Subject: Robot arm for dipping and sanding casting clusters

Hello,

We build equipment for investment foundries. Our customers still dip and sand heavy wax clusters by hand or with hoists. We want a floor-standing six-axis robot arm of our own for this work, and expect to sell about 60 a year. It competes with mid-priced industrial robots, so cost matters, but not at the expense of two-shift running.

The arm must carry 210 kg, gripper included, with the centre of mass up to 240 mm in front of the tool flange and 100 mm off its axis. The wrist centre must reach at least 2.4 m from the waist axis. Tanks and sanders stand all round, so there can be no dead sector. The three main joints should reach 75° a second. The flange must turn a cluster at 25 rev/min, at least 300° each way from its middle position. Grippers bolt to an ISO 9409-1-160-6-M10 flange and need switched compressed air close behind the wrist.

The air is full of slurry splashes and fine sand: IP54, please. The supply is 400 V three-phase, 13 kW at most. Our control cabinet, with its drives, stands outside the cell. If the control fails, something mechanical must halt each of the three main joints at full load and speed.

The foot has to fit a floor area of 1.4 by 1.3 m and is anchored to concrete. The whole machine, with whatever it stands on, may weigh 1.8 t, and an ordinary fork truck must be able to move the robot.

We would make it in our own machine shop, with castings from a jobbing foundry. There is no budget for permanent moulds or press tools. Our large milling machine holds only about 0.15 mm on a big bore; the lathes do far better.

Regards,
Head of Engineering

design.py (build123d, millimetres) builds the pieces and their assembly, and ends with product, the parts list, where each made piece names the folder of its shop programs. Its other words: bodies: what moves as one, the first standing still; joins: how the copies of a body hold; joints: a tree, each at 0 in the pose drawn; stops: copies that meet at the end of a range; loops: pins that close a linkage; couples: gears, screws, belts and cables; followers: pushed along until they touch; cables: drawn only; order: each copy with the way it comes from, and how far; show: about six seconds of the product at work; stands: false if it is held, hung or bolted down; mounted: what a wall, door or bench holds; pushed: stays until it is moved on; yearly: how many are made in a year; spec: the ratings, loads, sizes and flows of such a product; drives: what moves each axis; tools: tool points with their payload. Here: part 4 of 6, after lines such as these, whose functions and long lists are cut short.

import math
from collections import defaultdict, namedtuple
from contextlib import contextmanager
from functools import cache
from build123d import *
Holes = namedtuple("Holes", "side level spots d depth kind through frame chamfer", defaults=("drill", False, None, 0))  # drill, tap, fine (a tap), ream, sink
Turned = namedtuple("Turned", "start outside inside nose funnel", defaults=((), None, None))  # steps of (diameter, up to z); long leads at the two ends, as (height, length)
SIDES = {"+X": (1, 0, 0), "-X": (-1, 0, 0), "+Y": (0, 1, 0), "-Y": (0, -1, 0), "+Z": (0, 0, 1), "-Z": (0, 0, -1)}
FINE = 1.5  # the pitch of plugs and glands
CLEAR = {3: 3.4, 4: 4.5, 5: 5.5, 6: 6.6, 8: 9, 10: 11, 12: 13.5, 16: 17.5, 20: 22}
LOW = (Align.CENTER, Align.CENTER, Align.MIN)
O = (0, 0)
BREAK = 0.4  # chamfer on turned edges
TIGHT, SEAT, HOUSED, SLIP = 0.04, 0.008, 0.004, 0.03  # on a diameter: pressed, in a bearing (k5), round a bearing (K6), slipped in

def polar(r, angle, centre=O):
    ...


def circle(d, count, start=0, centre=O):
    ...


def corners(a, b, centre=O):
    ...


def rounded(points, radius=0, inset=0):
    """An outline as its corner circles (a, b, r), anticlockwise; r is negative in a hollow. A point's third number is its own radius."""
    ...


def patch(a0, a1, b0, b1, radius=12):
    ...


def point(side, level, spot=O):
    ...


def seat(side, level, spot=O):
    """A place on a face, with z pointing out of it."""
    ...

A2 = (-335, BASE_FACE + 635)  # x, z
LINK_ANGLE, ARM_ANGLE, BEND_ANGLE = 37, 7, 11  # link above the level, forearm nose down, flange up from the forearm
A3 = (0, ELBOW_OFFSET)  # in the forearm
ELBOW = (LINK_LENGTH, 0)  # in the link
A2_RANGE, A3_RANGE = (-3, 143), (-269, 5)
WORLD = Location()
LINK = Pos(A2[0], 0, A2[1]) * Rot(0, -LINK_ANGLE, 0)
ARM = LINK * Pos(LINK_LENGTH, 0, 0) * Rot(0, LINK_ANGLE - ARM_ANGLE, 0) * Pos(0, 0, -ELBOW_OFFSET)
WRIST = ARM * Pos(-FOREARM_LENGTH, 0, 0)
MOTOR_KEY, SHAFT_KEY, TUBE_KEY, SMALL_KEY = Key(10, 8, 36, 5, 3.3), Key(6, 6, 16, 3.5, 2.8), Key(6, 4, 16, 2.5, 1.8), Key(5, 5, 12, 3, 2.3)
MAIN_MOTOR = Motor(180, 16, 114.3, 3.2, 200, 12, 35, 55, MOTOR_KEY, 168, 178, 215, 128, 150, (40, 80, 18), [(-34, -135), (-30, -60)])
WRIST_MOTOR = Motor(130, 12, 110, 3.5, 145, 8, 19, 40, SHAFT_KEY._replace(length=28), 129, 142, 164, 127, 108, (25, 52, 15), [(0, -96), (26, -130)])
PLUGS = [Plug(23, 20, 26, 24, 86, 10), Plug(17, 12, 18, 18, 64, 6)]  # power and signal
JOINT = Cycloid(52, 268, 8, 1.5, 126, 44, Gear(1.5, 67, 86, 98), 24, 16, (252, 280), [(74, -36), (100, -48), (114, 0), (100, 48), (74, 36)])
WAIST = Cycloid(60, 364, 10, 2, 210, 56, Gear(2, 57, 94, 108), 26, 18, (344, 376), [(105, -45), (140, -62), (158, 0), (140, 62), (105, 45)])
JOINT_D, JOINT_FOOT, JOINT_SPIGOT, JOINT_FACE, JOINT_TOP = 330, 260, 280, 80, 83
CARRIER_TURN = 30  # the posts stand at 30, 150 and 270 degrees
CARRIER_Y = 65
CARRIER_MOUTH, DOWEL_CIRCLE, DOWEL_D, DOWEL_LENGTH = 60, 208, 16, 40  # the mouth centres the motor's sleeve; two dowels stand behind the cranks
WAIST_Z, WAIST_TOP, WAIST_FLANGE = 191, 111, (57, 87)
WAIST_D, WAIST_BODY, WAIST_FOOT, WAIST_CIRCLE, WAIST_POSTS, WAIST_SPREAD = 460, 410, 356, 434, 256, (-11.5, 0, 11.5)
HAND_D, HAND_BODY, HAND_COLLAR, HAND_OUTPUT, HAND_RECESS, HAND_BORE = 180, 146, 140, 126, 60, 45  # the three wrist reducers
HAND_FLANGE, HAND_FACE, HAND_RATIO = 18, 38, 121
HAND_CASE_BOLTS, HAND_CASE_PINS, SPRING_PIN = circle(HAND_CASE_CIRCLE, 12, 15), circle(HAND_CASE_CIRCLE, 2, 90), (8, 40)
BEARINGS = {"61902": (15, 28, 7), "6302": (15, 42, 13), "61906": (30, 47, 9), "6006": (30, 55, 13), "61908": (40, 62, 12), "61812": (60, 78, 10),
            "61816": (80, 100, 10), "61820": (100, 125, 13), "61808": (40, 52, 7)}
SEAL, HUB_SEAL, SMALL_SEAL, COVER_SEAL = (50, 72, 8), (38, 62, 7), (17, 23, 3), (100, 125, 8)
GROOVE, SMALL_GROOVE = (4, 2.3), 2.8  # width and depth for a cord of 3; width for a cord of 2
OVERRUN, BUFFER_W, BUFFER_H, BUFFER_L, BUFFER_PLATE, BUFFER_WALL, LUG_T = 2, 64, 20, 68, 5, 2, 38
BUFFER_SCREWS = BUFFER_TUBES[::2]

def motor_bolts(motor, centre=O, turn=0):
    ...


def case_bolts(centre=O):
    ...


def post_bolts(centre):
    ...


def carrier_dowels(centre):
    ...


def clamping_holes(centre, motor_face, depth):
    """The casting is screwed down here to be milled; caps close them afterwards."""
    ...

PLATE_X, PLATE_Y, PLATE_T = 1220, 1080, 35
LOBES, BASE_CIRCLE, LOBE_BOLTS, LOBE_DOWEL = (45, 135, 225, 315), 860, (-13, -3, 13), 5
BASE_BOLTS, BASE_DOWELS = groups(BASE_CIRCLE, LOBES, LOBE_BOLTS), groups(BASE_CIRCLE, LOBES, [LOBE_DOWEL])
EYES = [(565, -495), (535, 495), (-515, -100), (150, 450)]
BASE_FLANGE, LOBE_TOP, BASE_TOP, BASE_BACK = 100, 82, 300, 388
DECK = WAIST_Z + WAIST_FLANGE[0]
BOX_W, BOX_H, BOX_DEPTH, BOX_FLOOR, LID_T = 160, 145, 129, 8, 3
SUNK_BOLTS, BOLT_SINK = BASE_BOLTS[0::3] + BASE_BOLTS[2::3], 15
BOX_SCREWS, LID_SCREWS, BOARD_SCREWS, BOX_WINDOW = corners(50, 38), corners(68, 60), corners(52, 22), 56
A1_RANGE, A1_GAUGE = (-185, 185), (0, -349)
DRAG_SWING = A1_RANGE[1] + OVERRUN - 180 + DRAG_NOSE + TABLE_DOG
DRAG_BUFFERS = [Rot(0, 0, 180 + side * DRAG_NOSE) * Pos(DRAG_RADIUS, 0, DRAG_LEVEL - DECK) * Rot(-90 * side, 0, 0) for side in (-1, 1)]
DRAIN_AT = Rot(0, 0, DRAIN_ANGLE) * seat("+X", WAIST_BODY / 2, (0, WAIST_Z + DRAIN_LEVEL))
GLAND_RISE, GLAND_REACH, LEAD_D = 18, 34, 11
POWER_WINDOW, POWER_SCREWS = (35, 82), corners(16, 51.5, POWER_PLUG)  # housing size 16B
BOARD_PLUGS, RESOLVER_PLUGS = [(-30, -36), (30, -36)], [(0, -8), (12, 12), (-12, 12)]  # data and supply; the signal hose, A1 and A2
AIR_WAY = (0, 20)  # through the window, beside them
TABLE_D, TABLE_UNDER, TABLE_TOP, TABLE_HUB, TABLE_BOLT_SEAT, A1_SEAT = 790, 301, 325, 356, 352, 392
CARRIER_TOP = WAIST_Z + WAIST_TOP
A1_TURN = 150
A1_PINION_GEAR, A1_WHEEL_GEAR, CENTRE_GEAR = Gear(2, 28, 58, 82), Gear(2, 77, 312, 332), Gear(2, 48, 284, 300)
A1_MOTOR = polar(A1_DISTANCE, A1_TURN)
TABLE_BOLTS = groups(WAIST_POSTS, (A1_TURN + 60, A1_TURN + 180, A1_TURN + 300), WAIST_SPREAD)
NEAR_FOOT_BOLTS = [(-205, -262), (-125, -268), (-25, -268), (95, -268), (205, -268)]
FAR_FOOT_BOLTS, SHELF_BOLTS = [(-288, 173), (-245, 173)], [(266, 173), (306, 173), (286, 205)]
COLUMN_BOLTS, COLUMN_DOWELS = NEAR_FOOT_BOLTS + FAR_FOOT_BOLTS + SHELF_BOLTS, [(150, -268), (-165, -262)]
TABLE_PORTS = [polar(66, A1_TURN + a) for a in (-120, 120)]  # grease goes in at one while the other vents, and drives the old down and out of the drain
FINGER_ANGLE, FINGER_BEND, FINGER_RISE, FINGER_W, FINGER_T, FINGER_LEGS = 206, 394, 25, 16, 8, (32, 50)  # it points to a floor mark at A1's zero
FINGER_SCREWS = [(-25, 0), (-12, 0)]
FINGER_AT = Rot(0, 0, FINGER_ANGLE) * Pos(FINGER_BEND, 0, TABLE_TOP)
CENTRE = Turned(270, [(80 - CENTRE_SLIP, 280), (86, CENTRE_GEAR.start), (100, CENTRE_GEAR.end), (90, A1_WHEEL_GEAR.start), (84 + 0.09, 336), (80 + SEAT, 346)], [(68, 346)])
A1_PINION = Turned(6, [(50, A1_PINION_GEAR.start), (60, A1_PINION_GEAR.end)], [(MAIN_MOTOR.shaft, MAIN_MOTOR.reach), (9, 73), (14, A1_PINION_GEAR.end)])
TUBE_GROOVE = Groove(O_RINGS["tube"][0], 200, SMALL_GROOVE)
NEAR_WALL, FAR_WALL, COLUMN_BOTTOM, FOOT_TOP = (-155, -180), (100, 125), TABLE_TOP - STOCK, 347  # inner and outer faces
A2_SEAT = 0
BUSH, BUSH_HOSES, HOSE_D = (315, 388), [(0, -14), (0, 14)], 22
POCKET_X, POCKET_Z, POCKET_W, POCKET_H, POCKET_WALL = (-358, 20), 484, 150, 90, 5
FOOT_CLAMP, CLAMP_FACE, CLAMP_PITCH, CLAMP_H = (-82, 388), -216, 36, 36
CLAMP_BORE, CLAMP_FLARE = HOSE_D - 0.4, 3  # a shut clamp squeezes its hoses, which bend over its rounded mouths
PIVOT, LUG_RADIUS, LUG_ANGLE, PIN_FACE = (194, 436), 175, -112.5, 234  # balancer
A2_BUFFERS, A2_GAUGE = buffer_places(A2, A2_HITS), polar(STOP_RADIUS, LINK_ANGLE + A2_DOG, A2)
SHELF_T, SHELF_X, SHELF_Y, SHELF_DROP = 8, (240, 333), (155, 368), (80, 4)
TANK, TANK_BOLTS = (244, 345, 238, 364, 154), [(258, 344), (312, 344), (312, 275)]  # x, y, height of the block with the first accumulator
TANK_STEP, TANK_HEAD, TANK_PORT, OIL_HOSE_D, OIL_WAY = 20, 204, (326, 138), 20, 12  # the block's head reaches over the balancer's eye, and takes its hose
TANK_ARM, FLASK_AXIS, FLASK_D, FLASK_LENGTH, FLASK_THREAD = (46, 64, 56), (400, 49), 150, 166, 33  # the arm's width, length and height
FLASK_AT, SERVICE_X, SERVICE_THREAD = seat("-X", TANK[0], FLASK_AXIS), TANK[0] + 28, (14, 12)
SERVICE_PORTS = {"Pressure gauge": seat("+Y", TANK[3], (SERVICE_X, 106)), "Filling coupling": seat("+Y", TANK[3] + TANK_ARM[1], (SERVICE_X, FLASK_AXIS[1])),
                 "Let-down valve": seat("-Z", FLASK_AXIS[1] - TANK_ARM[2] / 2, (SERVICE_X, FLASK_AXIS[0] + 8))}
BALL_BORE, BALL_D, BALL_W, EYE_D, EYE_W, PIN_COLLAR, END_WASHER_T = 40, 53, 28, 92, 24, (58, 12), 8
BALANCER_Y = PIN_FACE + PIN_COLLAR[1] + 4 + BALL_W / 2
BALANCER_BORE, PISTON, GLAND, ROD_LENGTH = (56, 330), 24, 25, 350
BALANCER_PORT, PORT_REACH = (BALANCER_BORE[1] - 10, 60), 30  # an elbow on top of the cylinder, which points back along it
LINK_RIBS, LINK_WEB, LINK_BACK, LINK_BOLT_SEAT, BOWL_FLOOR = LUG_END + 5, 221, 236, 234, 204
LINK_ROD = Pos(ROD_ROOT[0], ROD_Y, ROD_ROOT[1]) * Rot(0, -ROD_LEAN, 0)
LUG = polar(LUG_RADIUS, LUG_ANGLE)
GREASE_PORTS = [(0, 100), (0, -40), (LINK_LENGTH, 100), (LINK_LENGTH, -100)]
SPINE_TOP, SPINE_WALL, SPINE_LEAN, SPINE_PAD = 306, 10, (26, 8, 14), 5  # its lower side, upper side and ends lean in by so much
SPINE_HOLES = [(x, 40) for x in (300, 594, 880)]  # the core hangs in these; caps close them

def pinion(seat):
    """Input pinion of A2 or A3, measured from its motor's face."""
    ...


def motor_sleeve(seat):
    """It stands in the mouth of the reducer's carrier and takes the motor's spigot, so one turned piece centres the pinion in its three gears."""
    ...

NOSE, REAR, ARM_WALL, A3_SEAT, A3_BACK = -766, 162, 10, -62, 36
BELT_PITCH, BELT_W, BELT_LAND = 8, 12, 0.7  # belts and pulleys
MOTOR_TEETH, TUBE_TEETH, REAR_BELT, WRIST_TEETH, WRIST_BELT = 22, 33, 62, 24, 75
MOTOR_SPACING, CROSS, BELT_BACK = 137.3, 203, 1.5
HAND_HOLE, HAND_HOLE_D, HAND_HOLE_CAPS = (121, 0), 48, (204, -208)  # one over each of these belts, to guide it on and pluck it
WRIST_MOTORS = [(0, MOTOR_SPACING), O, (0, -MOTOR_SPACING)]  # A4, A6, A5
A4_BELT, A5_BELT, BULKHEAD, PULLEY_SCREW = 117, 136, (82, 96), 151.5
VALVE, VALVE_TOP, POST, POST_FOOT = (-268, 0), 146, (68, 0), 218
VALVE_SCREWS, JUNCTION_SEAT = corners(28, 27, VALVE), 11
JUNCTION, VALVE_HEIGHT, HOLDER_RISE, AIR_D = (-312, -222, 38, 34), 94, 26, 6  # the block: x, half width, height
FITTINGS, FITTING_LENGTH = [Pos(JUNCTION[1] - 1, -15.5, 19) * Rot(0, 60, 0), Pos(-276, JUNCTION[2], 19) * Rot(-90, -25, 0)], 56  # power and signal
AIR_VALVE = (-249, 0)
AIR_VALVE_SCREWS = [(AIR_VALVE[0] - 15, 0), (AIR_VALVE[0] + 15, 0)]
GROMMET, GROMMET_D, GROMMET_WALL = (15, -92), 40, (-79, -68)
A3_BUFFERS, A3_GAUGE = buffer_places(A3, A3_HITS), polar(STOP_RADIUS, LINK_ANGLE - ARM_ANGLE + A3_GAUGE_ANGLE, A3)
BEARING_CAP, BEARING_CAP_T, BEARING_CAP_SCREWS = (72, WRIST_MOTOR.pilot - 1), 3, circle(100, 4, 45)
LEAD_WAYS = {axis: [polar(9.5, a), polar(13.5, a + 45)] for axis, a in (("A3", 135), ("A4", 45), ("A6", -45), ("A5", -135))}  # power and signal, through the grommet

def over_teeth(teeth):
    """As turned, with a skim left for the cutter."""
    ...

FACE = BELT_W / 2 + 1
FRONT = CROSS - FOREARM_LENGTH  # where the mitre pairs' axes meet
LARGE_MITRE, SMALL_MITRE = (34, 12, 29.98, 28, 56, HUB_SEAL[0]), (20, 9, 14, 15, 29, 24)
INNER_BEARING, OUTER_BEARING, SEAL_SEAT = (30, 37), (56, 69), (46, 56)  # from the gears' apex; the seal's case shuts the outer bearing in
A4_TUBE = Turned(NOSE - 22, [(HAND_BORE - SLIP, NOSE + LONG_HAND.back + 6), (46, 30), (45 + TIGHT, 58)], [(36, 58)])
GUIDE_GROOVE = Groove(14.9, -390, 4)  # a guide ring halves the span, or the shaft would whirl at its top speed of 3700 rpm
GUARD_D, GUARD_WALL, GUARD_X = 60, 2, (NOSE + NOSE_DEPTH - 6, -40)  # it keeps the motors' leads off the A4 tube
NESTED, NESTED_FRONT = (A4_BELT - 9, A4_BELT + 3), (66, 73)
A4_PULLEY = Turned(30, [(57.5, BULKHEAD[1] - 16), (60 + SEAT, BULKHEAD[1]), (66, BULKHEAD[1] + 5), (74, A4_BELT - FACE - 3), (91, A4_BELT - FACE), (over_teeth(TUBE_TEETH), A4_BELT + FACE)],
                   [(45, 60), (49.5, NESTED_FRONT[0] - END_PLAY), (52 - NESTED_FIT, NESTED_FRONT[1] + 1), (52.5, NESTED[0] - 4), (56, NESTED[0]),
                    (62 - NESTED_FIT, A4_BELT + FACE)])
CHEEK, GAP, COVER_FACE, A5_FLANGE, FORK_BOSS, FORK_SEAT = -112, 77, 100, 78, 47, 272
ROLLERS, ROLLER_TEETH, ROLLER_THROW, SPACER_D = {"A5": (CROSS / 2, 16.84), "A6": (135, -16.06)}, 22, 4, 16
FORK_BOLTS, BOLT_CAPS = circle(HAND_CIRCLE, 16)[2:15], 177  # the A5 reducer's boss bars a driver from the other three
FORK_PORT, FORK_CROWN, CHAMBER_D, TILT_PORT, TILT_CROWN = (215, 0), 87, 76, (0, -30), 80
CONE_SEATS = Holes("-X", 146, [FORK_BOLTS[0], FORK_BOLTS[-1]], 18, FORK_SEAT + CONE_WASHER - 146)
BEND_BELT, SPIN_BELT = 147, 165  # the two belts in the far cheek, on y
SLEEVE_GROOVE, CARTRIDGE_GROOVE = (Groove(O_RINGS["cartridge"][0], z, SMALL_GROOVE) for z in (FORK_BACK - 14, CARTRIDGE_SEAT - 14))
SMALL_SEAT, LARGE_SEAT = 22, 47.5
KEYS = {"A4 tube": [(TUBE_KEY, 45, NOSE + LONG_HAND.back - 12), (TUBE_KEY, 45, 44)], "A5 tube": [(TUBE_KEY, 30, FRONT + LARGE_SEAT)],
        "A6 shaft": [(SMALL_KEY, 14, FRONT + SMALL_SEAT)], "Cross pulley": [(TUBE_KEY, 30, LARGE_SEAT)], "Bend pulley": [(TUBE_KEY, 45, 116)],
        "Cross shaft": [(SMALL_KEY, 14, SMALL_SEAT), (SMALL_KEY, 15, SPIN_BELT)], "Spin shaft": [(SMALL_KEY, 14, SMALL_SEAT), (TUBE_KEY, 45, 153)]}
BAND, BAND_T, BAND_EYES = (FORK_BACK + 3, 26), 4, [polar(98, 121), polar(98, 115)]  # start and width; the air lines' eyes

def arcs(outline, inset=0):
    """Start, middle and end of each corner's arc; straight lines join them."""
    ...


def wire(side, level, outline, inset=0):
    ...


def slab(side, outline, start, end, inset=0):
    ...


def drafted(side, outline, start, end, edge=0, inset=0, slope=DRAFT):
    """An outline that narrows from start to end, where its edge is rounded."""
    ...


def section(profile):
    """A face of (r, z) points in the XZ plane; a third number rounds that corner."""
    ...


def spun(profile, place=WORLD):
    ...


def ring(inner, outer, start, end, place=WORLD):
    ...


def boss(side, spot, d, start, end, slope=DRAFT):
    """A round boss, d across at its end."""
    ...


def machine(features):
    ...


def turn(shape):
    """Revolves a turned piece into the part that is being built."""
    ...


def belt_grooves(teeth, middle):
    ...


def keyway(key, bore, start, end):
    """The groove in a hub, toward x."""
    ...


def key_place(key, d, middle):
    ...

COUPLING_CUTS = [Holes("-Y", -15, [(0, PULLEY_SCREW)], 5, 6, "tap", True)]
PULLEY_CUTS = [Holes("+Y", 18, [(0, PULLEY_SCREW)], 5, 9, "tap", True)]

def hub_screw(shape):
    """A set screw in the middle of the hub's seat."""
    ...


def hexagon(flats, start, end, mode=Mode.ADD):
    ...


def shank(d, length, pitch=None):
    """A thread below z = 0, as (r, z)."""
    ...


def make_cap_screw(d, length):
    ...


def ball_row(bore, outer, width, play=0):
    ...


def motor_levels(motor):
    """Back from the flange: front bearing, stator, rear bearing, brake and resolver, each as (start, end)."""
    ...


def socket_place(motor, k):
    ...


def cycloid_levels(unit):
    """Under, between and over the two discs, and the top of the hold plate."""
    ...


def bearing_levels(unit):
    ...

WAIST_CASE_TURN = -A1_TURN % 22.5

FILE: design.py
# ---------------------------------------------------------------- bought: mitre gears and belts
@cache
def mitre_gear(teeth, face, bore, front, back, hub):
    """Module 2; the apex is at the origin."""
    r, cone, lean = teeth, teeth * math.sqrt(2), math.sqrt(0.5)
    small, alpha = 1 - face / cone, math.radians(20)

    def flank(h):
        t = math.acos(min(cone * math.cos(alpha) / (cone + h), 1))
        angle = (math.pi - 0.3) / (2 * cone) + math.tan(alpha) - alpha - math.tan(t) + t
        return (cone + h) * math.sin(angle), (cone + h) * math.cos(angle) - cone

    side = [flank(h) for h in (-3.2, -1.2, 0, 1, 2)]
    outline = [Vector(r + h * lean, u, r - h * lean) for u, h in side + [(-u, h) for u, h in side[::-1]]]
    tooth = Solid.make_loft([Wire.make_polygon([p * f for p in outline]) for f in (small + 0.004, 0.996)], ruled=True)
    root, large = (r - 2.5 * lean, r + 2.5 * lean), bore > 20
    seat_r, seat_end = (BEARINGS["61902"][1] - HOUSED) / 2, INNER_BEARING[1]
    mouth = [(bore / 2, seat_end), (seat_r, seat_end), (seat_r, front + BREAK), (seat_r + BREAK, front)] if large else [(bore / 2, front)]
    with BuildPart() as gear:
        revolve(section([*mouth, (2 * small * r - front, front), (small * root[0], small * root[1]), root, (r - 5, r + 5), (hub / 2, r + 5), (hub / 2, back), (bore / 2, back)]), Axis.Z)
        add([tooth.rotate(Axis.Z, 360 * k / teeth) for k in range(teeth)])
        keyway(TUBE_KEY, bore, seat_end, back) if large else keyway(SMALL_KEY, bore, front, back)
    return gear.part

@cache
def toothed_belt(teeth, first, second, distance, roller=None):
    """Round pulleys at the origin and on x, and an idler between them; a tooth lies behind the first pulley."""
    r1, r2 = (count * BELT_PITCH / (2 * math.pi) for count in (first, second))
    course = [(0, 0, r1), (distance, 0, r2)] + ([(*roller, ROLLER_TEETH * BELT_PITCH / (2 * math.pi))] if roller else [])
    line, (x, y) = wire("+Z", -BELT_W / 2, course), arcs(course)[0][0]
    behind = r1 * (math.pi - math.atan2(y, x))

    def at(s, depth):
        share = (behind + s) / line.length % 1
        return line.position_at(share) - line.tangent_at(share).cross(Vector(0, 0, 1)) * (BELT_LAND - 0.05 + depth)

    half = [(3.4, 0), (2.75, 0.3), (2.55, 1.25), (2, 2.45), (0.8, 3.3)]  # a round tooth of radius 2.59, 3.38 high
    tooth = [(-u, depth) for u, depth in half] + half[::-1]
    inside = [at(line.length * k / teeth + u, depth) for k in range(teeth) for u, depth in tooth]
    with BuildPart() as belt:
        extrude(Face(wire("+Z", -BELT_W / 2, course, -BELT_BACK), [Wire.make_polygon(inside)]), BELT_W, dir=(0, 0, 1))
    return belt.part


ROLLER_ROW = (22, 34, SPIN_BELT - BEND_BELT)  # as a bearing: bore, outside, width
IDLERS = {axis: (CROSS - x, abs(z)) for axis, (x, z) in ROLLERS.items()}  # seen from the cross shaft


def idler_turn(axis):
    """Where the belt's teeth put a groove of its idler."""
    (x, y), (r1, r2) = IDLERS[axis], (count * BELT_PITCH / (2 * math.pi) for count in (WRIST_TEETH, ROLLER_TEETH))
    slope = math.atan2(y, x) - math.asin((r1 - r2) / math.hypot(x, y))
    to_top = r1 * (math.pi / 2 - slope) + math.sqrt(x * x + y * y - (r1 - r2) ** 2) + r2 * slope
    return 90 - math.degrees(-to_top % BELT_PITCH / r2)


@cache
def make_tensioner_hub():
    with BuildPart() as hub:
        Cylinder(14, ROLLER_ROW[2], align=LOW)
        add(ball_row(*ROLLER_ROW, 0.06), mode=Mode.SUBTRACT)
        with Locations((ROLLER_THROW, 0)):
            Hole(4.2, ROLLER_ROW[2])
        with BuildSketch(Plane.XY.offset(ROLLER_ROW[2])):  # the socket that it is turned and held by
            with Locations((-7.5, 0)):
                RegularPolygon(3, 6, major_radius=False)
        extrude(amount=-6, mode=Mode.SUBTRACT)
    return hub.part


@cache
def make_tensioner_roller():
    """Its flanges keep the belt on both pulleys."""
    width = ROLLER_ROW[2]
    with BuildPart() as roller:
        turn(Turned(0.5, [(62, width / 2 - FACE), (over_teeth(ROLLER_TEETH), width / 2 + FACE), (62, width - 0.5)], [(28.1, width - 0.5)]))
        belt_grooves(ROLLER_TEETH, width / 2)
        add(ball_row(*ROLLER_ROW))
    return roller.part


# ---------------------------------------------------------------- bought: balancer, x from its eye
def balancer_eye():
    turn(Turned(-EYE_W / 2, [(EYE_D, EYE_W / 2)]))
    Sphere(BALL_D / 2 + 0.03, mode=Mode.SUBTRACT)


@cache
def make_eye_ball():
    with BuildPart() as ball:
        Sphere(BALL_D / 2)
        add(ring(BALL_BORE, EYE_D, -BALL_W / 2, BALL_W / 2), mode=Mode.INTERSECT)
    return ball.part


def make_balancer_cylinder():
    (start, end), (port, rise) = BALANCER_BORE, BALANCER_PORT
    with BuildPart() as cylinder:
        balancer_eye()
        add(spun([(0, 40), (16, 40), (16, 47), (40, 52), (40, end - 30), (43, end - 30), (43, end + GLAND + 1, 3), (0, end + GLAND + 1)], seat("+X", 0)))
        add([boss("+Y", (port, 0), 30, 0, rise + 15, 0), boss("-X", (rise, 0), OIL_HOSE_D + 6, port, port - PORT_REACH, 0)])
        add(spun([(0, start), (31.5, start), (31.5, end), (14.03, end), (14.03, end + GLAND + 1), (0, end + GLAND + 1)], seat("+X", 0)), mode=Mode.SUBTRACT)
        add([boss("+Y", (port, 0), OIL_WAY, 0, rise + 8, 0), boss("-X", (rise, 0), OIL_WAY - 1, port, port - PORT_REACH, 0)], mode=Mode.SUBTRACT)
    return cylinder.part


def make_balancer_rod():
    with BuildPart() as rod:
        balancer_eye()
        add(spun([(0, 40), (16, 40), (16, 47), (14, 49), (14, ROD_LENGTH - PISTON), (31.47, ROD_LENGTH - PISTON), (31.47, ROD_LENGTH), (0, ROD_LENGTH)], seat("-X", 0)))
    return rod.part


def make_flask():
    """Welded diaphragm accumulator; its stud points to -z."""
    r, top = FLASK_D / 2, FLASK_LENGTH
    with BuildPart() as flask:
        revolve(section([*shank(FLASK_THREAD, 16, FINE), (20, 0), (20, 18), (r, 18, 54), (r, top - 14, 54), (14, top - 14), (14, top), (0, top)]), Axis.Z)
        hexagon(46, 0, 14)
        add(spun([(0, -16), (7, -16), (7, 25), (r - 7, 25, 47), (r - 7, top - 21, 47), (0, top - 21)]), mode=Mode.SUBTRACT)
    return flask.part


def make_accumulator():
    (x0, x1, y0, y1, height), (width, reach, rise) = TANK, TANK_ARM
    shoulder = height - TANK_STEP
    shape = rounded([(y0, 0), (y1, 0), (y1, shoulder - 4), (y1 - 14, shoulder), (y1 - 14, height), (y0 + 14, height), (y0 + 14, shoulder), (y0, shoulder - 4)], 4)
    with BuildPart() as tank:
        add([slab("+X", shape, x0, x1 - 16), slab("+X", patch(y0 + 14, y1 - 14, shoulder, height, 4), TANK_HEAD, x0)])
        add(drafted("+X", rounded([(y0 + 2, 14), (y0 + 16, 2), (y1 - 16, 2), (y1 - 2, 14), (y1 - 2, height - 26), (y1 - 18, height - 4), (y0 + 18, height - 4), (y0 + 2, height - 26)], 5), x1 - 16, x1, 3))
        add([boss("-X", TANK_PORT, OIL_HOSE_D + 8, x0, TANK_HEAD - 12, 0), slab("+X", patch(y1 - 8, y1 + reach, FLASK_AXIS[1] - rise / 2, FLASK_AXIS[1] + rise / 2, 4), x0, x0 + width)])
        add(spun([(0, x0 + 12), (53, x0 + 12, 30), (53, x1 - 12, 30), (0, x1 - 12)], seat("+X", 0, ((y0 + y1) / 2, height / 2 + 4))), mode=Mode.SUBTRACT)
        add([boss("-X", TANK_PORT, OIL_WAY, x0 + 40, TANK_HEAD - 12, 0), ring(0, OIL_WAY + 2, height / 2, TANK_PORT[1] + 8, Pos(x0 + 40, TANK_PORT[0]))], mode=Mode.SUBTRACT)
        machine([Holes("-Z", 0, TANK_BOLTS, 10, 16, "tap"), Holes("+Z", 0, [O], FLASK_THREAD, 18, "sink", frame=FLASK_AT), Holes("+Z", 0, [O], OIL_WAY - 1, 28, frame=FLASK_AT)])
        for at, (d, depth) in zip(SERVICE_PORTS.values(), ((6, 34), (OIL_WAY, reach + 40), (6, rise / 2))):
            machine([Holes("+Z", 0, [O], SERVICE_THREAD[0], SERVICE_THREAD[1] + 1, "sink", frame=at), Holes("+Z", 0, [O], d, depth, frame=at)])
    return tank.part


def service_stud(flats):
    revolve(section([*shank(*SERVICE_THREAD, FINE), (0, 0)]), Axis.Z)
    hexagon(flats, 0, 10)


def make_pressure_gauge():
    with BuildPart() as gauge:
        service_stud(17)
        revolve(section([(0, 10), (24, 10, 3), (24, 32), (26, 32), (26, 38, 1), (22, 38), (22, 36), (0, 36)]), Axis.Z)
    return gauge.part


def make_filling_coupling():
    """With its cap on."""
    with BuildPart() as coupling:
        service_stud(19)
        revolve(section([(0, 10), (7, 10), (7, 14), (10, 14), (10, 32, 2), (0, 32)]), Axis.Z)
    return coupling.part


def make_let_down_valve():
    """A key opens its needle; the oil leaves by the spout."""
    with BuildPart() as valve:
        service_stud(19)
        revolve(section([(0, 10), (9, 10), (9, 28), (5, 28), (5, 36), (0, 36)]), Axis.Z)
        add(ring(4, 8, 6, 26, seat("+Y", 0, (0, 19))))
        hexagon(5, 31, 36, Mode.SUBTRACT)
    return valve.part


# ---------------------------------------------------------------- bought: hose fittings and connectors
@cache
def make_hose_clamp():
    """Twin clamp; the hoses run along x."""
    with BuildPart() as clamp:
        add(slab("+X", patch(-34, 34, 0, CLAMP_H, 4), -15, 15))
        add([ring(0, CLAMP_BORE, -15, 15, seat("+X", 0, (way * CLAMP_PITCH / 2, CLAMP_H / 2))) for way in (-1, 1)], mode=Mode.SUBTRACT)
        fillet(clamp.edges().filter_by(GeomType.CIRCLE).group_by(SortBy.RADIUS)[-1], CLAMP_FLARE)
        Hole(CLEAR[10] / 2, CLAMP_H)
    return clamp.part


@cache
def make_hose_holder():
    """Its ring opens on a hinge."""
    with BuildPart() as holder:
        revolve(section([*shank(8, 12), (14, 0), (14, 8), (11, 10), (11, 48), (15, 50), (15, 62, 5), (0, 62)]), Axis.Z)
        add(ring(0, 44, -15, 15, seat("+X", 0, (0, HOLDER_RISE))))
        add(ring(0, HOSE_D + 1, -16, 16, seat("+X", 0, (0, HOLDER_RISE))), mode=Mode.SUBTRACT)
    return holder.part


def make_junction_block():
    x0, x1, half, height = JUNCTION
    with BuildPart() as block:
        add(drafted("+Z", patch(x0, x1, -half, half, 8), 0, height, 4))
        add([ring(0, 29, -5, FITTING_LENGTH, at) for at in FITTINGS])
        add([ring(27, 30, z, z + 1.5, at) for at in FITTINGS for z in (22, 40)], mode=Mode.SUBTRACT)  # the plugs' coupling rings
        add([ring(0, HOSE_D + 0.4, FITTING_LENGTH - 12, FITTING_LENGTH, at) for at in FITTINGS], mode=Mode.SUBTRACT)
        add(ring(0, GROMMET_D, 0, 18, Pos(*VALVE)), mode=Mode.SUBTRACT)
        machine([Holes("+Z", height, VALVE_SCREWS, CLEAR[6], height, through=True), Holes("+Z", height + 8, VALVE_SCREWS, 11, height + 8 - JUNCTION_SEAT, "sink"),
                 Holes("+Z", height, AIR_VALVE_SCREWS, 4, 9, "tap")])
    return block.part


def make_air_valve():
    with BuildPart() as valve:
        add(drafted("+Z", rounded(corners(20, 17, AIR_VALVE), 3), JUNCTION[3], VALVE_HEIGHT, 2, slope=0.01))
        machine([Holes("+Z", VALVE_HEIGHT, AIR_VALVE_SCREWS, CLEAR[4], VALVE_HEIGHT, through=True), Holes("+Z", VALVE_HEIGHT, AIR_VALVE_SCREWS, 7.5, 18, "sink"),
                 Holes("+Z", VALVE_HEIGHT, [AIR_VALVE], 3, 8, "tap")])
    return valve.part


def make_valve_plug():
    with BuildPart() as plug:
        add(drafted("+Z", rounded(corners(14, 14, AIR_VALVE), 3), VALVE_HEIGHT, VALVE_HEIGHT + 20, 2))
        add(ring(0, 13, AIR_VALVE[0] - 24, AIR_VALVE[0] - 10, seat("+X", 0, (0, VALVE_HEIGHT + 11))))
        machine([Holes("+Z", VALVE_HEIGHT + 20, [AIR_VALVE], CLEAR[3], 20, through=True)])
    return plug.part


def make_grommet():
    (outer, inner), r = GROMMET_WALL, GROMMET_D / 2
    with BuildPart() as grommet:
        revolve(section([(0, outer - 3), (r + 5, outer - 3, 1.5), (r + 5, outer), (r, outer), (r, inner), (r + 2, inner), (r, inner + 3), (0, inner + 3)]), Axis.Z)
        add([ring(0, plug.lead, outer - 3, inner + 3, Pos(a, -b)) for ways in LEAD_WAYS.values() for plug, (a, b) in zip(PLUGS, ways)], mode=Mode.SUBTRACT)
    return grommet.part


def make_entry_grommet(k):
    """In a box's window, drawn free: for the power (0) or the signal (1) hose and two leads, and beside the first the air tube."""
    r, top = BOX_WINDOW / 2, BOX_FLOOR + 2
    with BuildPart() as grommet:
        revolve(section([(0, 1), (r - 0.5, 1), (r + 0.4, 3), (r + 0.4, top), (r + 4, top), (r + 4, top + 3, 1.5), (0, top + 3)]), Axis.Z)
        ways = zip([*RESOLVER_PLUGS, AIR_WAY][:4 - k], (HOSE_D, PLUGS[k].lead, PLUGS[k].lead, AIR_D))
        add([ring(0, d, 0, top + 3, Pos(*c)) for c, d in ways], mode=Mode.SUBTRACT)
    return grommet.part


def make_neck_band():
    """On the wrist's x, with its lock on the near side and two eyes on top."""
    start, end, r = BAND[0], sum(BAND), HAND_D / 2
    with BuildPart() as band:
        add(ring(HAND_D, HAND_D + 2 * BAND_T, start, end, seat("+X", 0)))
        add([slab("+X", patch(-r - 11, -r - 2, -24, 24, 3), start + 5, end - 5), slab("+X", [(*c, 7) for c in BAND_EYES], start + 4, start + 16)])
        add([make_cap_screw(5, 8).moved(seat("-Y", -r - 11, ((start + end) / 2, z))) for z in (-16, 16)])
        add([ring(0, AIR_D + 0.4, start, end, seat("+X", 0, c)) for c in BAND_EYES] + [ring(0, HAND_D, start, end, seat("+X", 0))], mode=Mode.SUBTRACT)
    return band.part


@cache
def make_pocket_plug():
    with BuildPart() as plug:
        add(slab("+Z", patch(-POCKET_W / 2, POCKET_W / 2, -POCKET_H / 2, POCKET_H / 2, POCKET_WALL + 2), 0, 3))
        for inset, top, length in ((2, 0, 20), *[(-0.5, -z, 1) for z in (5, 10, 15)]):  # the skirt, and its ribs, drawn free
            with BuildSketch(Plane.XY.offset(top)):
                RectangleRounded(POCKET_W - 2 * (POCKET_WALL + inset), POCKET_H - 2 * (POCKET_WALL + inset), 2)
                RectangleRounded(POCKET_W - 2 * (POCKET_WALL + 4), POCKET_H - 2 * (POCKET_WALL + 4), 2, mode=Mode.SUBTRACT)
            extrude(amount=-length)
    return plug.part


@cache
def make_elbow_gland():
    """The lead leaves along x."""
    with BuildPart() as gland:
        revolve(section([*shank(20, 6, FINE), (13, 0), (13, GLAND_RISE + 13, 8), (0, GLAND_RISE + 13)]), Axis.Z)
        add(spun([(0, 0), (11, 0), (11, 16), (13, 16), (13, GLAND_REACH, 5), (0, GLAND_REACH)], seat("+X", 0, (0, GLAND_RISE))))
        add([ring(0, LEAD_D + 0.4, 0, GLAND_REACH, seat("+X", 0, (0, GLAND_RISE))), ring(0, LEAD_D + 1, -6, GLAND_RISE + 6)], mode=Mode.SUBTRACT)
    return gland.part


def make_motor_connector():
    w, h = POWER_WINDOW
    with BuildPart() as connector:
        add(slab("+Z", patch(-21.5, 21.5, -56.5, 56.5, 4), 0, 4))
        add(slab("+Z", patch(-21, 21, -46.5, 46.5, 4), 4, 28))
        add(slab("+Z", patch(1 - w / 2, w / 2 - 1, 1 - h / 2, h / 2 - 1, 3), -16, 0))
        add(slab("+Z", patch(-17, 17, -42, 42, 2), 10, 28), mode=Mode.SUBTRACT)
        with Locations((0, 0, 10)):
            with GridLocations(10, 8, 3, 10):
                Box(3, 3, 13, align=LOW)
        with Locations(*corners(16, 51.5)):
            Hole(2.25, 5)
    return connector.part


def make_air_inlet():
    with BuildPart() as union:
        hexagon(17, 0, 4)
        turn(Turned(-20, [(11, -14), (14, 4), (12, 10)]))
        add([ring(0, AIR_D + 0.1, -20, -7), ring(0, 4, -7, -3), ring(0, AIR_D + 0.1, -3, 10)], mode=Mode.SUBTRACT)
    return union.part


def make_earth_terminal():
    with BuildPart() as terminal:
        add([ring(0, 9.5, 0, 1), slab("+Z", patch(0, 9, -2.3, 2.3, 0.5), 0, 1), ring(3.6, 5.6, 7.5, 13.7, seat("+X", 0, (0, 2.8)))])
        Hole(2.65, 1)
    return terminal.part


@cache
def make_nut(d, flats, height=4):
    with BuildPart() as nut:
        hexagon(flats, 0, height)
        Hole(d / 2, height)
    return nut.part


# ---------------------------------------------------------------- putting it together
AT, BODIES, JOINS, JOINTS, COUPLES, STEPS = defaultdict(list), defaultdict(list), [], [], [], [[]]
SCREWS = {}  # name: (standard, d, length, finish)
GREEN, BLACK = "#3f8f28 paint", "#1c1c1c paint"


def spot(frame, *xyz):
    return [round(v, 4) for v in (frame * Pos(*xyz)).position]


def way(frame, side="+Z"):
    return [round(v, 6) for v in (frame * Pos(*SIDES.get(side, side))).position - frame.position]


def axle(frame, origin, axis, key):
    """A shaft's place: z along the axis, x toward its key."""
    return frame * Location(Plane(origin, x_dir=SIDES[key], z_dir=SIDES[axis]))


def spin(angle):
    return Rot(0, 0, angle)


def meshed(driven, driven_angle, teeth, toward):
    """The angle of a gear that meshes with one that lies in the direction toward."""
    return toward + (driven * (toward + 180 - driven_angle) - 180) / teeth


def place(piece, body, *places):
    names = [f"{piece}-{len(AT[piece]) + k + 1}" for k in range(len(places))]
    AT[piece] += places
    BODIES[body] += names
    return names


def put(copies, frame=None, side="+Z", travel=300, **more):
    STEPS[-1].append({"put": copies, **({"from": way(frame, side), "travel": travel} if frame else {}), **more})
    return copies


def fit(piece, body, at, side="+Z", travel=300, join=None):
    """Places one copy and puts it in from one of its own sides; join is (the other copy, how)."""
    name = put(place(piece, body, at), at, side, travel)[0]
    if join:
        JOINS.append([name, *join])
    return name


@contextmanager
def group(name, frame=None, side="+Z", travel=400, **more):
    STEPS.append([])
    yield
    steps = STEPS.pop()
    STEPS[-1].append({"group": name, "steps": steps})
    put([f"@{name}"], frame, side, travel, **more)


def screws(d, length, body, frame, side, level, spots, kind="Screw"):
    """Class 12.9, bolts 10.9. From M5 up all are set with a thread locker, which also seals the holes that reach grease."""
    name = f"{kind} M{d}x{length}"
    SCREWS[name] = ("ISO4017" if "olt" in kind else "ISO4762", d, length, GREEN if "Painted" in kind else "blackened steel")
    return put(place(name, body, *[frame * seat(side, level, s) for s in spots]), frame, side, length + 250)


def hinge(name, on, at, **more):
    JOINTS.append({"name": name, "type": "hinge", "on": on, "moves": more.pop("moves", name), "at": spot(at, 0, 0, 0), "axis": way(at), **more})


def couple(follows, drive, between, **more):
    COUPLES.append({"follows": follows, "drive": drive, "between": between, **more})


def rings(name, at, housing, shaft):
    """A ball bearing's two rings; housing and shaft are (copy, body). Without a copy, the ring slips on and is shut in."""
    pair = place(f"{name} outer ring", housing[1], at) + place(f"{name} inner ring", shaft[1], at)
    JOINS.extend([race, other[0], "press"] for race, other in zip(pair, (housing, shaft)) if other[0])
    return pair


def bearing(size, at, housing, shaft, side="+Z", travel=300):
    return put(rings(f"Bearing {size}", at, housing, shaft), at, side, travel)


def key(piece, k, body, at):
    size, d, middle = KEYS[piece][k]
    return fit(f"Key {size.width}x{size.height}x{size.length}", body, at * key_place(size, d, middle), travel=6)


def set_screw(body, at, holes, bore, length):
    """Its tip bears on the shaft."""
    return fit(f"Set screw M5x{length}", body, at * seat(holes.side, math.copysign(bore / 2 + length, holes.level), holes.spots[0]), travel=90)


def dowels(body, frame, side, level, spots, holder):
    """A round pin, and a diamond pin whose lands lie across the line between the two."""
    first, second = (frame * seat(side, level, c) for c in spots)
    line = (second.inverse() * first).position
    pins = put(place("Dowel 16x40", body, first) + place("Diamond pin", body, second * spin(math.degrees(math.atan2(line.Y, line.X)))), first)
    JOINS.extend([pin, holder, "press"] for pin in pins)


def buffers(body, places):
    names = []
    for at in places:
        names.append(fit("Buffer", body, at, travel=40))
        screws(6, 16, body, at, "+Z", BUFFER_PLATE, BUFFER_SCREWS)
    return names


def large_gear(body, at, holder, shaft):
    """Bearing, key, seals and gear on the end of a tube, in its sleeve; at is the gear's apex."""
    bearing("6006", at * Pos(0, 0, OUTER_BEARING[0]), (holder, "fork"), (shaft, body), "-Z")
    fit("Key 6x4x16", body, at * key_place(TUBE_KEY, 30, LARGE_SEAT), travel=6)
    fit("Hub seal", "fork", at * seat("-Z", SEAL_SEAT[1]), join=(holder, "press"))
    fit("Small seal", body, at * seat("-Z", INNER_BEARING[1] + 4), join=(shaft, "press"))
    return fit("Large mitre gear", body, at, "-Z", join=(shaft, "press"))


def small_gear(body, at, shim=True):
    """A screw clamps the gear, the shim that sets its mesh, and the bearing behind them."""
    if shim:
        fit("Shim", body, at * Pos(0, 0, SMALL_MITRE[4]), "-Z", 40)
    fit("Key 5x5x12", body, at * key_place(SMALL_KEY, 14, SMALL_SEAT), travel=6)
    fit("Small mitre gear", body, at, "-Z")
    fit("End washer M5", body, at * seat("-Z", SMALL_MITRE[3]))
    screws(5, 12, body, at, "-Z", SMALL_MITRE[3] - 2, [O])


def plug_place(motor, at, k, swivel):
    return at * socket_place(motor, k) * spin(swivel) * seat("+X", 0, (0, PLUGS[k].rise))


def servo(axis, motor, at, body, rotor_turn, swivels=(0, 0)):
    """One motor, with its sockets; notes its stator and rotor, and the places of its plugs."""
    name, rotor = "Main motor" if motor is MAIN_MOTOR else "Wrist motor", f"{axis} rotor"
    fixed = [place(f"{name} {part}", body, at)[0] for part in ("housing", "stator", "brake", "resolver")]
    shaft = place(f"{name} rotor", rotor, at * spin(rotor_turn))[0]
    races = [c for k in (0, 2) for c in rings(f"{name} bearing", at * Pos(0, 0, motor_levels(motor)[k][0]), (fixed[0], body), (shaft, rotor))]
    put([*fixed, shaft, *races])
    for k, kind in ((1, "Signal"), (0, "Power")):
        fit(f"{kind} socket", body, at * socket_place(motor, k) * spin(swivels[k]), travel=60)
        fit(f"{kind} plug", body, plug_place(motor, at, k, swivels[k]), travel=14)
    MOTOR_PARTS[axis], PLUG_PLACES[axis] = [fixed[1], shaft], [plug_place(motor, at, k, swivels[k]) for k in (0, 1)]


MOTOR_PARTS, PLUG_PLACES = {}, {}


def main_drive(axis, at, body, piece, angle, end_screw, seat_level):
    """A main motor with its pinion; angle is the pinion's, from the sockets' side."""
    with group(f"{axis} motor", at, "-Z", 520):
        servo(axis, MAIN_MOTOR, at, body, angle)
        fit("Motor O-ring", body, at * Pos(0, 0, 1.5 - GROOVE[1]), travel=80)
        name = fit(piece, f"{axis} rotor", at * spin(angle), travel=80)
        screws(8, end_screw, f"{axis} rotor", at, "+Z", seat_level, [O])
    screws(12, 30 if axis == "A2" else 35, body, at, "-Z", -MAIN_MOTOR.flange, motor_bolts(MAIN_MOTOR))
    hinge(f"{axis} rotor", body, at)
    return name


def cycloid(axis, name, unit, at, bodies, case_turn, ratio):
    """A reducer, on its carrier's frame; bodies are the carrier's and the case's, ratio is the case's turn about z for one of the joint's."""
    held, outer = bodies
    crank_turn = spin(unit.pins * case_turn)
    throw = Pos(*polar(unit.throw, unit.pins * case_turn))
    copies = place(f"{name} carrier", held, at) + place(f"{name} case", outer, at * spin(case_turn))
    copies += place(f"{name} main bearing", outer, *[at * Pos(0, 0, z) for z in bearing_levels(unit)])
    copies += place(f"{name} seal", outer, *[at * seat(*s) for s in ((("+Z", 1),  ("-Z", 89)) if unit is WAIST else (("+Z", 4.5),))])
    cranks = [at * Pos(*c) for c in circle(unit.crank_circle, 3)]
    crank_names = [place(f"{name} crank", f"{axis} crank {k + 1}", c * crank_turn)[0] for k, c in enumerate(cranks)]
    for k, c in enumerate(cranks):
        hinge(f"{axis} crank {k + 1}", held, c)
    discs = []
    for k, (which, shift) in enumerate((("first", throw), ("second", throw.inverse()))):
        discs += place(f"{name} {which} disc", f"{axis} disc {k + 1}", at * shift)
        hinge(f"{axis} disc {k + 1}", f"{axis} crank 1", cranks[0] * shift)
        couple(f"{axis} disc {k + 1}", axis, [discs[k], copies[1]], ratio=-unit.pins * ratio, unit=True)
    for k in range(3):
        couple(f"{axis} crank {k + 1}", f"{axis} disc 1", [crank_names[k], discs[0]], ratio=-1, unit=True)
    return copies + discs + crank_names, crank_names[0]


def hand_reducer(axis, at, bodies, input_turn, output_turn=0):
    """A wrist reducer; bodies are the case's, the output's and the input's."""
    name = "Flange reducer" if axis == "A6" else "Wrist reducer"
    copies = [place(f"{name} {part}", body, p)[0] for part, body, p in zip(("case", "output", "input"), bodies, (at, at * spin(output_turn), at * spin(input_turn)))]
    hinge(bodies[2], bodies[0], at)
    couple(bodies[2], axis, [copies[2], copies[1]], ratio=HAND_RATIO, unit=True)
    return copies


# Plate and base
put(place("Floor plate", "base", WORLD))
dowels("base", WORLD, "+Z", PLATE_T - 14, BASE_DOWELS[::2], "Floor plate-1")
put(place("Foot pad", "base", *[Pos(0, 0, PLATE_T) * spin(a) for a in LOBES]), WORLD, travel=60)
fit("Base", "base", WORLD)
put(place("Washer M20", "base", *[Pos(*c, LOBE_TOP) for c in BASE_BOLTS[1::3]]), WORLD)
screws(20, 80, "base", WORLD, "+Z", LOBE_TOP + 3, BASE_BOLTS[1::3], "Painted bolt")
screws(20, 60, "base", WORLD, "+Z", LOBE_TOP - BOLT_SINK, SUNK_BOLTS)
put(place("Eye bolt", "base", *[Pos(*c, PLATE_T) * spin(a) for c, a in zip(EYES, (105, 85, 80, 115))]), WORLD)  # they lift the bare plate, not the robot

# A1
WAIST_AT = Pos(0, 0, WAIST_Z) * spin(A1_TURN)
hinge("A1", "base", WORLD, moves="column", range=list(A1_RANGE))
unit, crank = cycloid("A1", "Waist reducer", WAIST, WAIST_AT, ("column", "base"), WAIST_CASE_TURN, -1)
put(unit + rings("Waist reducer centre bearing", Pos(0, 0, CENTRE.start), (unit[0], "column"), (None, "A1 centre gear")), WORLD)
screws(12, 55, "base", WORLD, "+Z", WAIST_Z + WAIST_FLANGE[1], circle(WAIST_CIRCLE, 16, 11.25))
fit("Drain pipe", "base", DRAIN_AT, travel=220)
CENTRE_TURN = meshed(WAIST.spur.teeth, WAIST.pins * WAIST_CASE_TURN, CENTRE_GEAR.teeth, 0)
with group("centre gear", WORLD):
    fit("Centre gear", "A1 centre gear", spin(A1_TURN + CENTRE_TURN))
    fit("Waist wheel", "A1 centre gear", spin(A1_TURN), join=("Centre gear-1", "press"))
    bearing("61816", Pos(0, 0, CENTRE.outside[-2][1]), (None, "column"), ("Centre gear-1", "A1 centre gear"))
hinge("A1 centre gear", "column", WORLD)
couple("A1 centre gear", "A1 crank 1", ["Centre gear-1", crank], ratio=-WAIST.spur.teeth / CENTRE_GEAR.teeth)
with group("drag ring", WORLD):
    put(place("Drag ring", "A1 stop", Pos(0, 0, DECK)))
    DRAG_STOPS = buffers("A1 stop", [Pos(0, 0, DECK) * at for at in DRAG_BUFFERS])
hinge("A1 stop", "base", Pos(0, 0, DECK), range=[-DRAG_SWING, DRAG_SWING])
fit("Waist O-ring", "column", Pos(0, 0, CARRIER_TOP + 1.5 - GROOVE[1]))
fit("Turntable", "column", WORLD)
with group("cable tube", WORLD):
    fit("Cable tube", "column", WORLD, join=("Turntable-1", "glue"))
    fit("Tube O-ring", "column", Pos(0, 0, TUBE_GROOVE.start + TUBE_GROOVE.width / 2), "-Z", 40)
screws(16, 75, "column", WORLD, "+Z", TABLE_BOLT_SEAT, TABLE_BOLTS)
put(place("Screw plug", "column", *[Pos(*c, TABLE_HUB) for c in TABLE_PORTS]), WORLD)
dowels("column", WORLD, "+Z", TABLE_TOP - DOWEL_LENGTH / 2, COLUMN_DOWELS, "Turntable-1")
fit("Gauge plug", "column", Pos(*A1_GAUGE, TABLE_TOP), join=("Turntable-1", "press"))
fit("Index finger", "column", FINGER_AT)
screws(6, 20, "column", FINGER_AT, "+Z", FINGER_T, FINGER_SCREWS, "Painted screw")
A1_AT = Pos(*A1_MOTOR, A1_SEAT) * spin(A1_TURN + 180) * Rot(180, 0, 0)
gear = main_drive("A1", A1_AT, "column", "Waist pinion", -meshed(A1_WHEEL_GEAR.teeth, 180, A1_PINION_GEAR.teeth, 0), 40, A1_PINION.inside[1][1])
couple("A1 rotor", "A1 centre gear", [gear, "Waist wheel-1"], ratio=A1_WHEEL_GEAR.teeth / A1_PINION_GEAR.teeth)
fit("Column", "column", WORLD, travel=700)
screws(16, 40, "column", WORLD, "+Z", FOOT_TOP, NEAR_FOOT_BOLTS + FAR_FOOT_BOLTS, "Painted bolt")

def side_joint(axis, frame, centre, bodies, case_turn, ratio, bolt, length):
    """The reducer of A2 or A3 with its seals, dowelled and screwed to the motor's side."""
    at = frame * seat("+Y", CARRIER_Y, centre) * spin(CARRIER_TURN)
    dowels(bodies[0], frame, "+Y", CARRIER_Y - DOWEL_LENGTH / 2, carrier_dowels(centre), bolt)
    caps = put(place("Sealing cap", bodies[0], *[frame * seat("+Y", CARRIER_Y - 8, c) for c in clamping_holes(centre, 0, 0)[0].spots]), at)
    JOINS.extend([cap, bolt, "press"] for cap in caps)
    with group(f"{axis} reducer", at):
        unit, crank = cycloid(axis, "Arm reducer", JOINT, at, bodies, case_turn, ratio)
        put(unit)
        fit("Carrier O-ring", bodies[0], at * Pos(0, 0, GROOVE[1] - 1.5), "-Z")
        fit("Case O-ring", bodies[1], at * Pos(0, 0, JOINT_FACE + 1.5 - GROOVE[1]))
    screws(16, length, bodies[0], frame, "+Y", CARRIER_Y + cycloid_levels(JOINT)[3], post_bolts(centre))
    return crank, CARRIER_TURN + meshed(JOINT.spur.teeth, JOINT.pins * case_turn, pinion(0)[1].teeth, 0)


def side_drive(axis, frame, centre, level, body, joint, end_screw, crank, angle):
    at = frame * seat("+Y", level, centre)
    with group(f"{axis} sleeve", at, "-Z"):
        sleeve = put(place(f"{joint} sleeve", body, at))[0]
        fit("Shaft seal", body, at * Pos(0, 0, SEAL[2]), "-Z", join=(sleeve, "press"))
        fit("Sleeve O-ring", body, at * Pos(0, 0, motor_sleeve(level)[1].start + SMALL_GROOVE / 2), travel=20)
    gear = main_drive(axis, at, body, f"{joint} pinion", angle, end_screw, pinion(level)[1].end)
    couple(f"{axis} rotor", f"{axis} crank 1", [gear, crank], ratio=-JOINT.spur.teeth / pinion(level)[1].teeth)


# A2
hinge("A2", "column", seat("-Y", 0, A2), moves="link", range=list(A2_RANGE))
shoulder = side_joint("A2", WORLD, A2, ("column", "link"), -LINK_ANGLE - CARRIER_TURN, -1, "Column-1", 110)
side_drive("A2", WORLD, A2, A2_SEAT, "column", "Shoulder", 130, *shoulder)
buffers("column", A2_BUFFERS)
fit("Balancer pin", "column", seat("+Y", PIN_FACE, PIVOT), join=("Column-1", "press"))
with group("link", LINK, "+Y"):
    put(place("Link", "link", LINK))
    fit("Balancer pin", "link", LINK * seat("+Y", PIN_FACE, LUG), join=("Link-1", "press"))
    fit("Guide rod", "link", LINK * LINK_ROD, join=("Link-1", "glue"))
    put(place("Screw plug", "link", *[LINK * seat("+Y", LINK_BOLT_SEAT, c) for c in GREASE_PORTS]), LINK, "+Y")
    for c in SPINE_HOLES:
        fit("Hand-hole cap", "link", LINK * seat("+Y", SPINE_TOP - 7, c), join=("Link-1", "press"))
screws(12, 110, "link", LINK, "+Y", LINK_BOLT_SEAT, case_bolts())

# Reaching out with 210 kg, 240 in front of the flange, A2 carries up to 10950 N m. The rod draws 0.52 l from upright to level, into 2 l of
# accumulators charged to 90 bar: 103 bar upright, 147 level, 163 after a stroke at full speed, 180 when hot too. So the balancer pulls 26 to 45 kN,
# takes 6050 N m at full reach on a lever of 166, and leaves the drive 4900 there and under 5000 anywhere. The gauge is read with the link upright, and the oil
# topped up below 100 bar; it is let down, with the link upright or slung, before a pin or the hose is undone.
# The balancer's pull, 158 beside the reducer's bearings, tilts them with 7100 N m at most, and at full reach 86% of A1's torque adds to it. So the controller
# keeps A1 to 5400 N m once the link leans more than 30 degrees forward, which holds the sum under their 11000; an emergency stop brings 16700 of the 22000 allowed.
LUG_AT = LINK * seat("+Y", BALANCER_Y, LUG)
PIVOT_AT = Location(Plane(point("+Y", BALANCER_Y, PIVOT), x_dir=LUG_AT.position - point("+Y", BALANCER_Y, PIVOT), z_dir=(0, 1, 0)))
BALANCER_SPAN = (LUG_AT.position - PIVOT_AT.position).length
EYE_BALLS = [("column", WORLD, PIVOT), ("link", LINK, LUG)]
with group("balancer", WORLD, "+Y"):
    put(place("Balancer cylinder", "balancer cylinder", PIVOT_AT) + place("Balancer rod", "balancer rod", PIVOT_AT * Pos(BALANCER_SPAN, 0, 0))
        + [place("Balancer eye ball", body, frame * seat("+Y", BALANCER_Y, centre))[0] for body, frame, centre in EYE_BALLS])
hinge("balancer cylinder", "column", PIVOT_AT)
JOINTS.append({"name": "balancer rod", "type": "slide", "on": "balancer cylinder", "moves": "balancer rod", "at": spot(PIVOT_AT, BALANCER_BORE[1], 0, 0),
               "axis": way(PIVOT_AT, "+X"), "range": [round(BALANCER_BORE[0] + ROD_LENGTH - BALANCER_SPAN, 1), round(BALANCER_BORE[1] + ROD_LENGTH - PISTON - BALANCER_SPAN, 1)]})
for body, frame, centre in EYE_BALLS:
    fit("End washer M16", body, frame * seat("+Y", BALANCER_Y + BALL_W / 2, centre))
    screws(16, 130, body, frame, "+Y", BALANCER_Y + BALL_W / 2 + END_WASHER_T, [centre])
TANK_AT = Pos(0, 0, FOOT_TOP + SHELF_T)
with group("accumulator", WORLD, "+Y"):
    put(place("Shelf", "column", WORLD))
    fit("Accumulator", "column", TANK_AT)
    screws(10, 20, "column", WORLD, "-Z", FOOT_TOP, TANK_BOLTS)
    for piece, at in {"Second accumulator": FLASK_AT, **SERVICE_PORTS}.items():
        fit(piece, "column", TANK_AT * at, travel=60)
screws(16, 50, "column", WORLD, "+Z", FOOT_TOP + SHELF_T, SHELF_BOLTS, "Painted bolt")

# A3
hinge("A3", "link", ARM * seat("-Y", 0, A3), moves="forearm", range=list(A3_RANGE))
with group("elbow", ARM, "-Y"):
    put(place("Forearm", "forearm", ARM))
    elbow = side_joint("A3", ARM, A3, ("forearm", "link"), ARM_ANGLE - LINK_ANGLE - CARRIER_TURN, 1, "Forearm-1", 120)
    buffers("forearm", [ARM * at for at in A3_BUFFERS])
    fit("Grommet", "forearm", ARM * seat("+Y", 0, GROMMET), "-Z", join=("Forearm-1", "snap"))
screws(12, 110, "link", LINK, "+Y", LINK_BOLT_SEAT, case_bolts(ELBOW))
side_drive("A3", ARM, A3, A3_SEAT, "forearm", "Elbow", 190, *elbow)

# The three shafts in the forearm, and their motors
A4_LINE, A5_LINE, A6_LINE = (axle(ARM, (0, 0, 0), "+X", side) for side in ("-Z", "+Z", "-Z"))
with group("guard", ARM, "-X", 900):
    put(place("Guard flange", "forearm", A4_LINE))
    fit("Guard tube", "forearm", A4_LINE * Pos(0, 0, GUARD_X[0]), travel=60, join=("Guard flange-1", "glue"))
JOINS.append(["Guard flange-1", "Forearm-1", "glue"])
with group("rear pulleys", ARM, "+X", 1100):
    put(place("A4 pulley", "A4 tube", A4_LINE))
    fit("Bearing cap", "forearm", A4_LINE * Pos(0, 0, BULKHEAD[1]), "-Z", 100)
    bearing("61812", A4_LINE * Pos(0, 0, BULKHEAD[1] - 10), ("Forearm-1", "forearm"), ("A4 pulley-1", "A4 tube"), "-Z", 100)
    fit("Snap ring SW60", "A4 tube", A4_LINE, "-Z", 100, ("A4 pulley-1", "snap"))
    bearing("61808", A4_LINE * Pos(0, 0, NESTED_FRONT[0]), ("A4 pulley-1", "A4 tube"), ("A5 pulley-1", "A5 tube"))
    fit("Bearing spacer", "A5 tube", A5_LINE)
    bearing("61908", A4_LINE * Pos(0, 0, NESTED[0]), ("A4 pulley-1", "A4 tube"), ("A5 pulley-1", "A5 tube"))
    fit("Snap ring SB62", "A4 tube", A4_LINE, join=("A4 pulley-1", "snap"))
    fit("A5 pulley", "A5 tube", A5_LINE)
    fit("Snap ring SW40", "A5 tube", A5_LINE, "-Z", 100, ("A5 pulley-1", "snap"))
    with group("A4 tube", A4_LINE, "-Z", 100):
        put(place("A4 tube", "A4 tube", A4_LINE))
        for k in (0, 1):
            key("A4 tube", k, "A4 tube", A4_LINE)
    set_screw("A4 tube", A4_LINE, hub_screw(A4_PULLEY), A4_TUBE.outside[-1][0], 5)
JOINS.append(["A4 pulley-1", "A4 tube-1", "press"])
screws(5, 16, "forearm", A4_LINE, "+Z", BULKHEAD[1] + BEARING_CAP_T, BEARING_CAP_SCREWS)
A4_AT = axle(ARM, (NOSE, 0, 0), "-X", "+Y")
hinge("A4", "forearm", A4_AT, moves="fork", range=[-350, 350])
# The A4 reducer stands on studs: with their nuts undone under the neck band, the whole wrist draws off, and its two shafts with it.
# Drawn to 27 kN each they hold 3900 N m by friction, against a peak of 3475, and two spring pins keep A4's mastering through a crash.
put(place("Stud M8x45", "forearm", *[A4_AT * Pos(*c, HAND_FLANGE + 9) for c in HAND_CASE_BOLTS]), A4_AT)
put(hand_reducer("A4", A4_AT, ("forearm", "fork", "A4 tube"), 90), A4_AT)
put(place("Nut M8", "forearm", *[A4_AT * Pos(*c, HAND_FLANGE) for c in HAND_CASE_BOLTS]), A4_AT)
for pin in put(place("Spring pin", "forearm", *[A4_AT * Pos(*c, HAND_FLANGE) for c in HAND_CASE_PINS]), A4_AT):
    JOINS += [[pin, "Forearm-1", "press"], [pin, "Wrist reducer case-1", "press"]]
fit("Neck band", "forearm", WRIST, "-X", join=("Wrist reducer case-1", "clamp"))
WRIST_MOTOR_AT = {axis: axle(ARM, (REAR, *c), "-X", "-Y") for axis, c in zip(("A4", "A6", "A5"), WRIST_MOTORS)}
for axis, line, level, swivel in (("A4", A4_LINE, A4_BELT, 105), ("A5", A5_LINE, A5_BELT, 80)):
    at, hub = WRIST_MOTOR_AT[axis], line * Pos(-MOTOR_SPACING, 0, 0)
    belt = put(place("Rear belt", "forearm", hub * Pos(0, 0, level)), in_place="wound")[0]
    with group(f"{axis} motor", ARM, "+X"):
        servo(axis, WRIST_MOTOR, at, "forearm", -90 if axis == "A4" else 90, (swivel, 90))
        wheel = fit(f"{axis} motor pulley", f"{axis} rotor", hub, "-Z", 60)
        set_screw(f"{axis} rotor", hub, PULLEY_CUTS[0], WRIST_MOTOR.shaft, 8)
    screws(8, 25, "forearm", at, "-Z", -WRIST_MOTOR.flange, motor_bolts(WRIST_MOTOR))
    hinge(f"{axis} rotor", "forearm", at)
    couple(f"{axis} rotor", f"{axis} tube", [wheel, f"{axis} pulley-1"], belt=belt)
for side, level in zip(("+Z", "-Z"), HAND_HOLE_CAPS):
    fit("Hand-hole cap", "forearm", ARM * seat(side, level, HAND_HOLE), join=("Forearm-1", "press"))
with group("A6 motor", ARM, "+X"):
    servo("A6", WRIST_MOTOR, WRIST_MOTOR_AT["A6"], "forearm", -90, (90, 90))
    fit("Coupling", "A6 rotor", A6_LINE, "-Z", 60)
    set_screw("A6 rotor", A6_LINE, COUPLING_CUTS[0], WRIST_MOTOR.shaft, 5)
screws(8, 25, "forearm", WRIST_MOTOR_AT["A6"], "-Z", -WRIST_MOTOR.flange, motor_bolts(WRIST_MOTOR))
with group("wrist shafts", ARM, "-X", 1200):  # the sleeve slips into the reducer's recess, and the fork shuts its collar in
    put(place("Centring sleeve", "fork", WRIST * seat("+X", 0)))
    fit("Cartridge O-ring", "fork", WRIST * seat("+X", SLEEVE_GROOVE.start + SMALL_GROOVE / 2), travel=40)
    fit("A5 tube", "A5 tube", A5_LINE, travel=100)
    gear = large_gear("A5 tube", A5_LINE * Pos(0, 0, FRONT), "Centring sleeve-1", "A5 tube-1")
    with group("A6 shaft", A6_LINE, travel=1100):
        put(place("A6 shaft", "A6 rotor", A6_LINE))
        fit("Guide ring", "A6 rotor", A6_LINE * Pos(0, 0, GUIDE_GROOVE.start + 0.05), "-X", 30, ("A6 shaft-1", "snap"))
    bearing("61902", A6_LINE * Pos(0, 0, FRONT + INNER_BEARING[0]), (gear, "A5 tube"), ("A6 shaft-1", "A6 rotor"), "-Z")
    small_gear("A6 rotor", A6_LINE * Pos(0, 0, FRONT))
# These two are counted from the fork, in whose bearings they run; the A6 rotor's own bearings stand in its motor, on the forearm
hinge("A5 tube", "fork", A5_LINE * Pos(0, 0, FRONT))
hinge("A6 rotor", "fork", A6_LINE * Pos(0, 0, FRONT))

# Fork
BEND_TURN = -CROSS % BELT_PITCH / BELT_PITCH * 360 / WRIST_TEETH  # where the belts' teeth put the second pulleys
CROSS_LINE, BEND_LINE = WRIST * seat("+Y", 0, (CROSS, 0)), WRIST * seat("+Y", 0) * spin(BEND_TURN)
SPIN_CROSS, SPIN_BEND = CROSS_LINE * spin(45), WRIST * seat("+Y", 0) * spin(-BEND_TURN)
fit("Fork", "fork", WRIST, "-X", 400)
put(place("Cone washer", "fork", *[WRIST * seat("-X", FORK_SEAT, c) for c in CONE_SEATS.spots]), WRIST, "-X", 400)
screws(10, 40, "fork", WRIST, "-X", FORK_SEAT, FORK_BOLTS)
JOINS += [[cap, "Fork-1", "press"] for cap in put(place("Sealing cap", "fork", *[WRIST * seat("-X", BOLT_CAPS, c) for c in FORK_BOLTS]), WRIST, "-X")]
for side, k in (("+Z", 1), ("-Z", -1)):
    fit("Grease plug", "fork", WRIST * seat(side, k * (FORK_CROWN - 1), FORK_PORT))
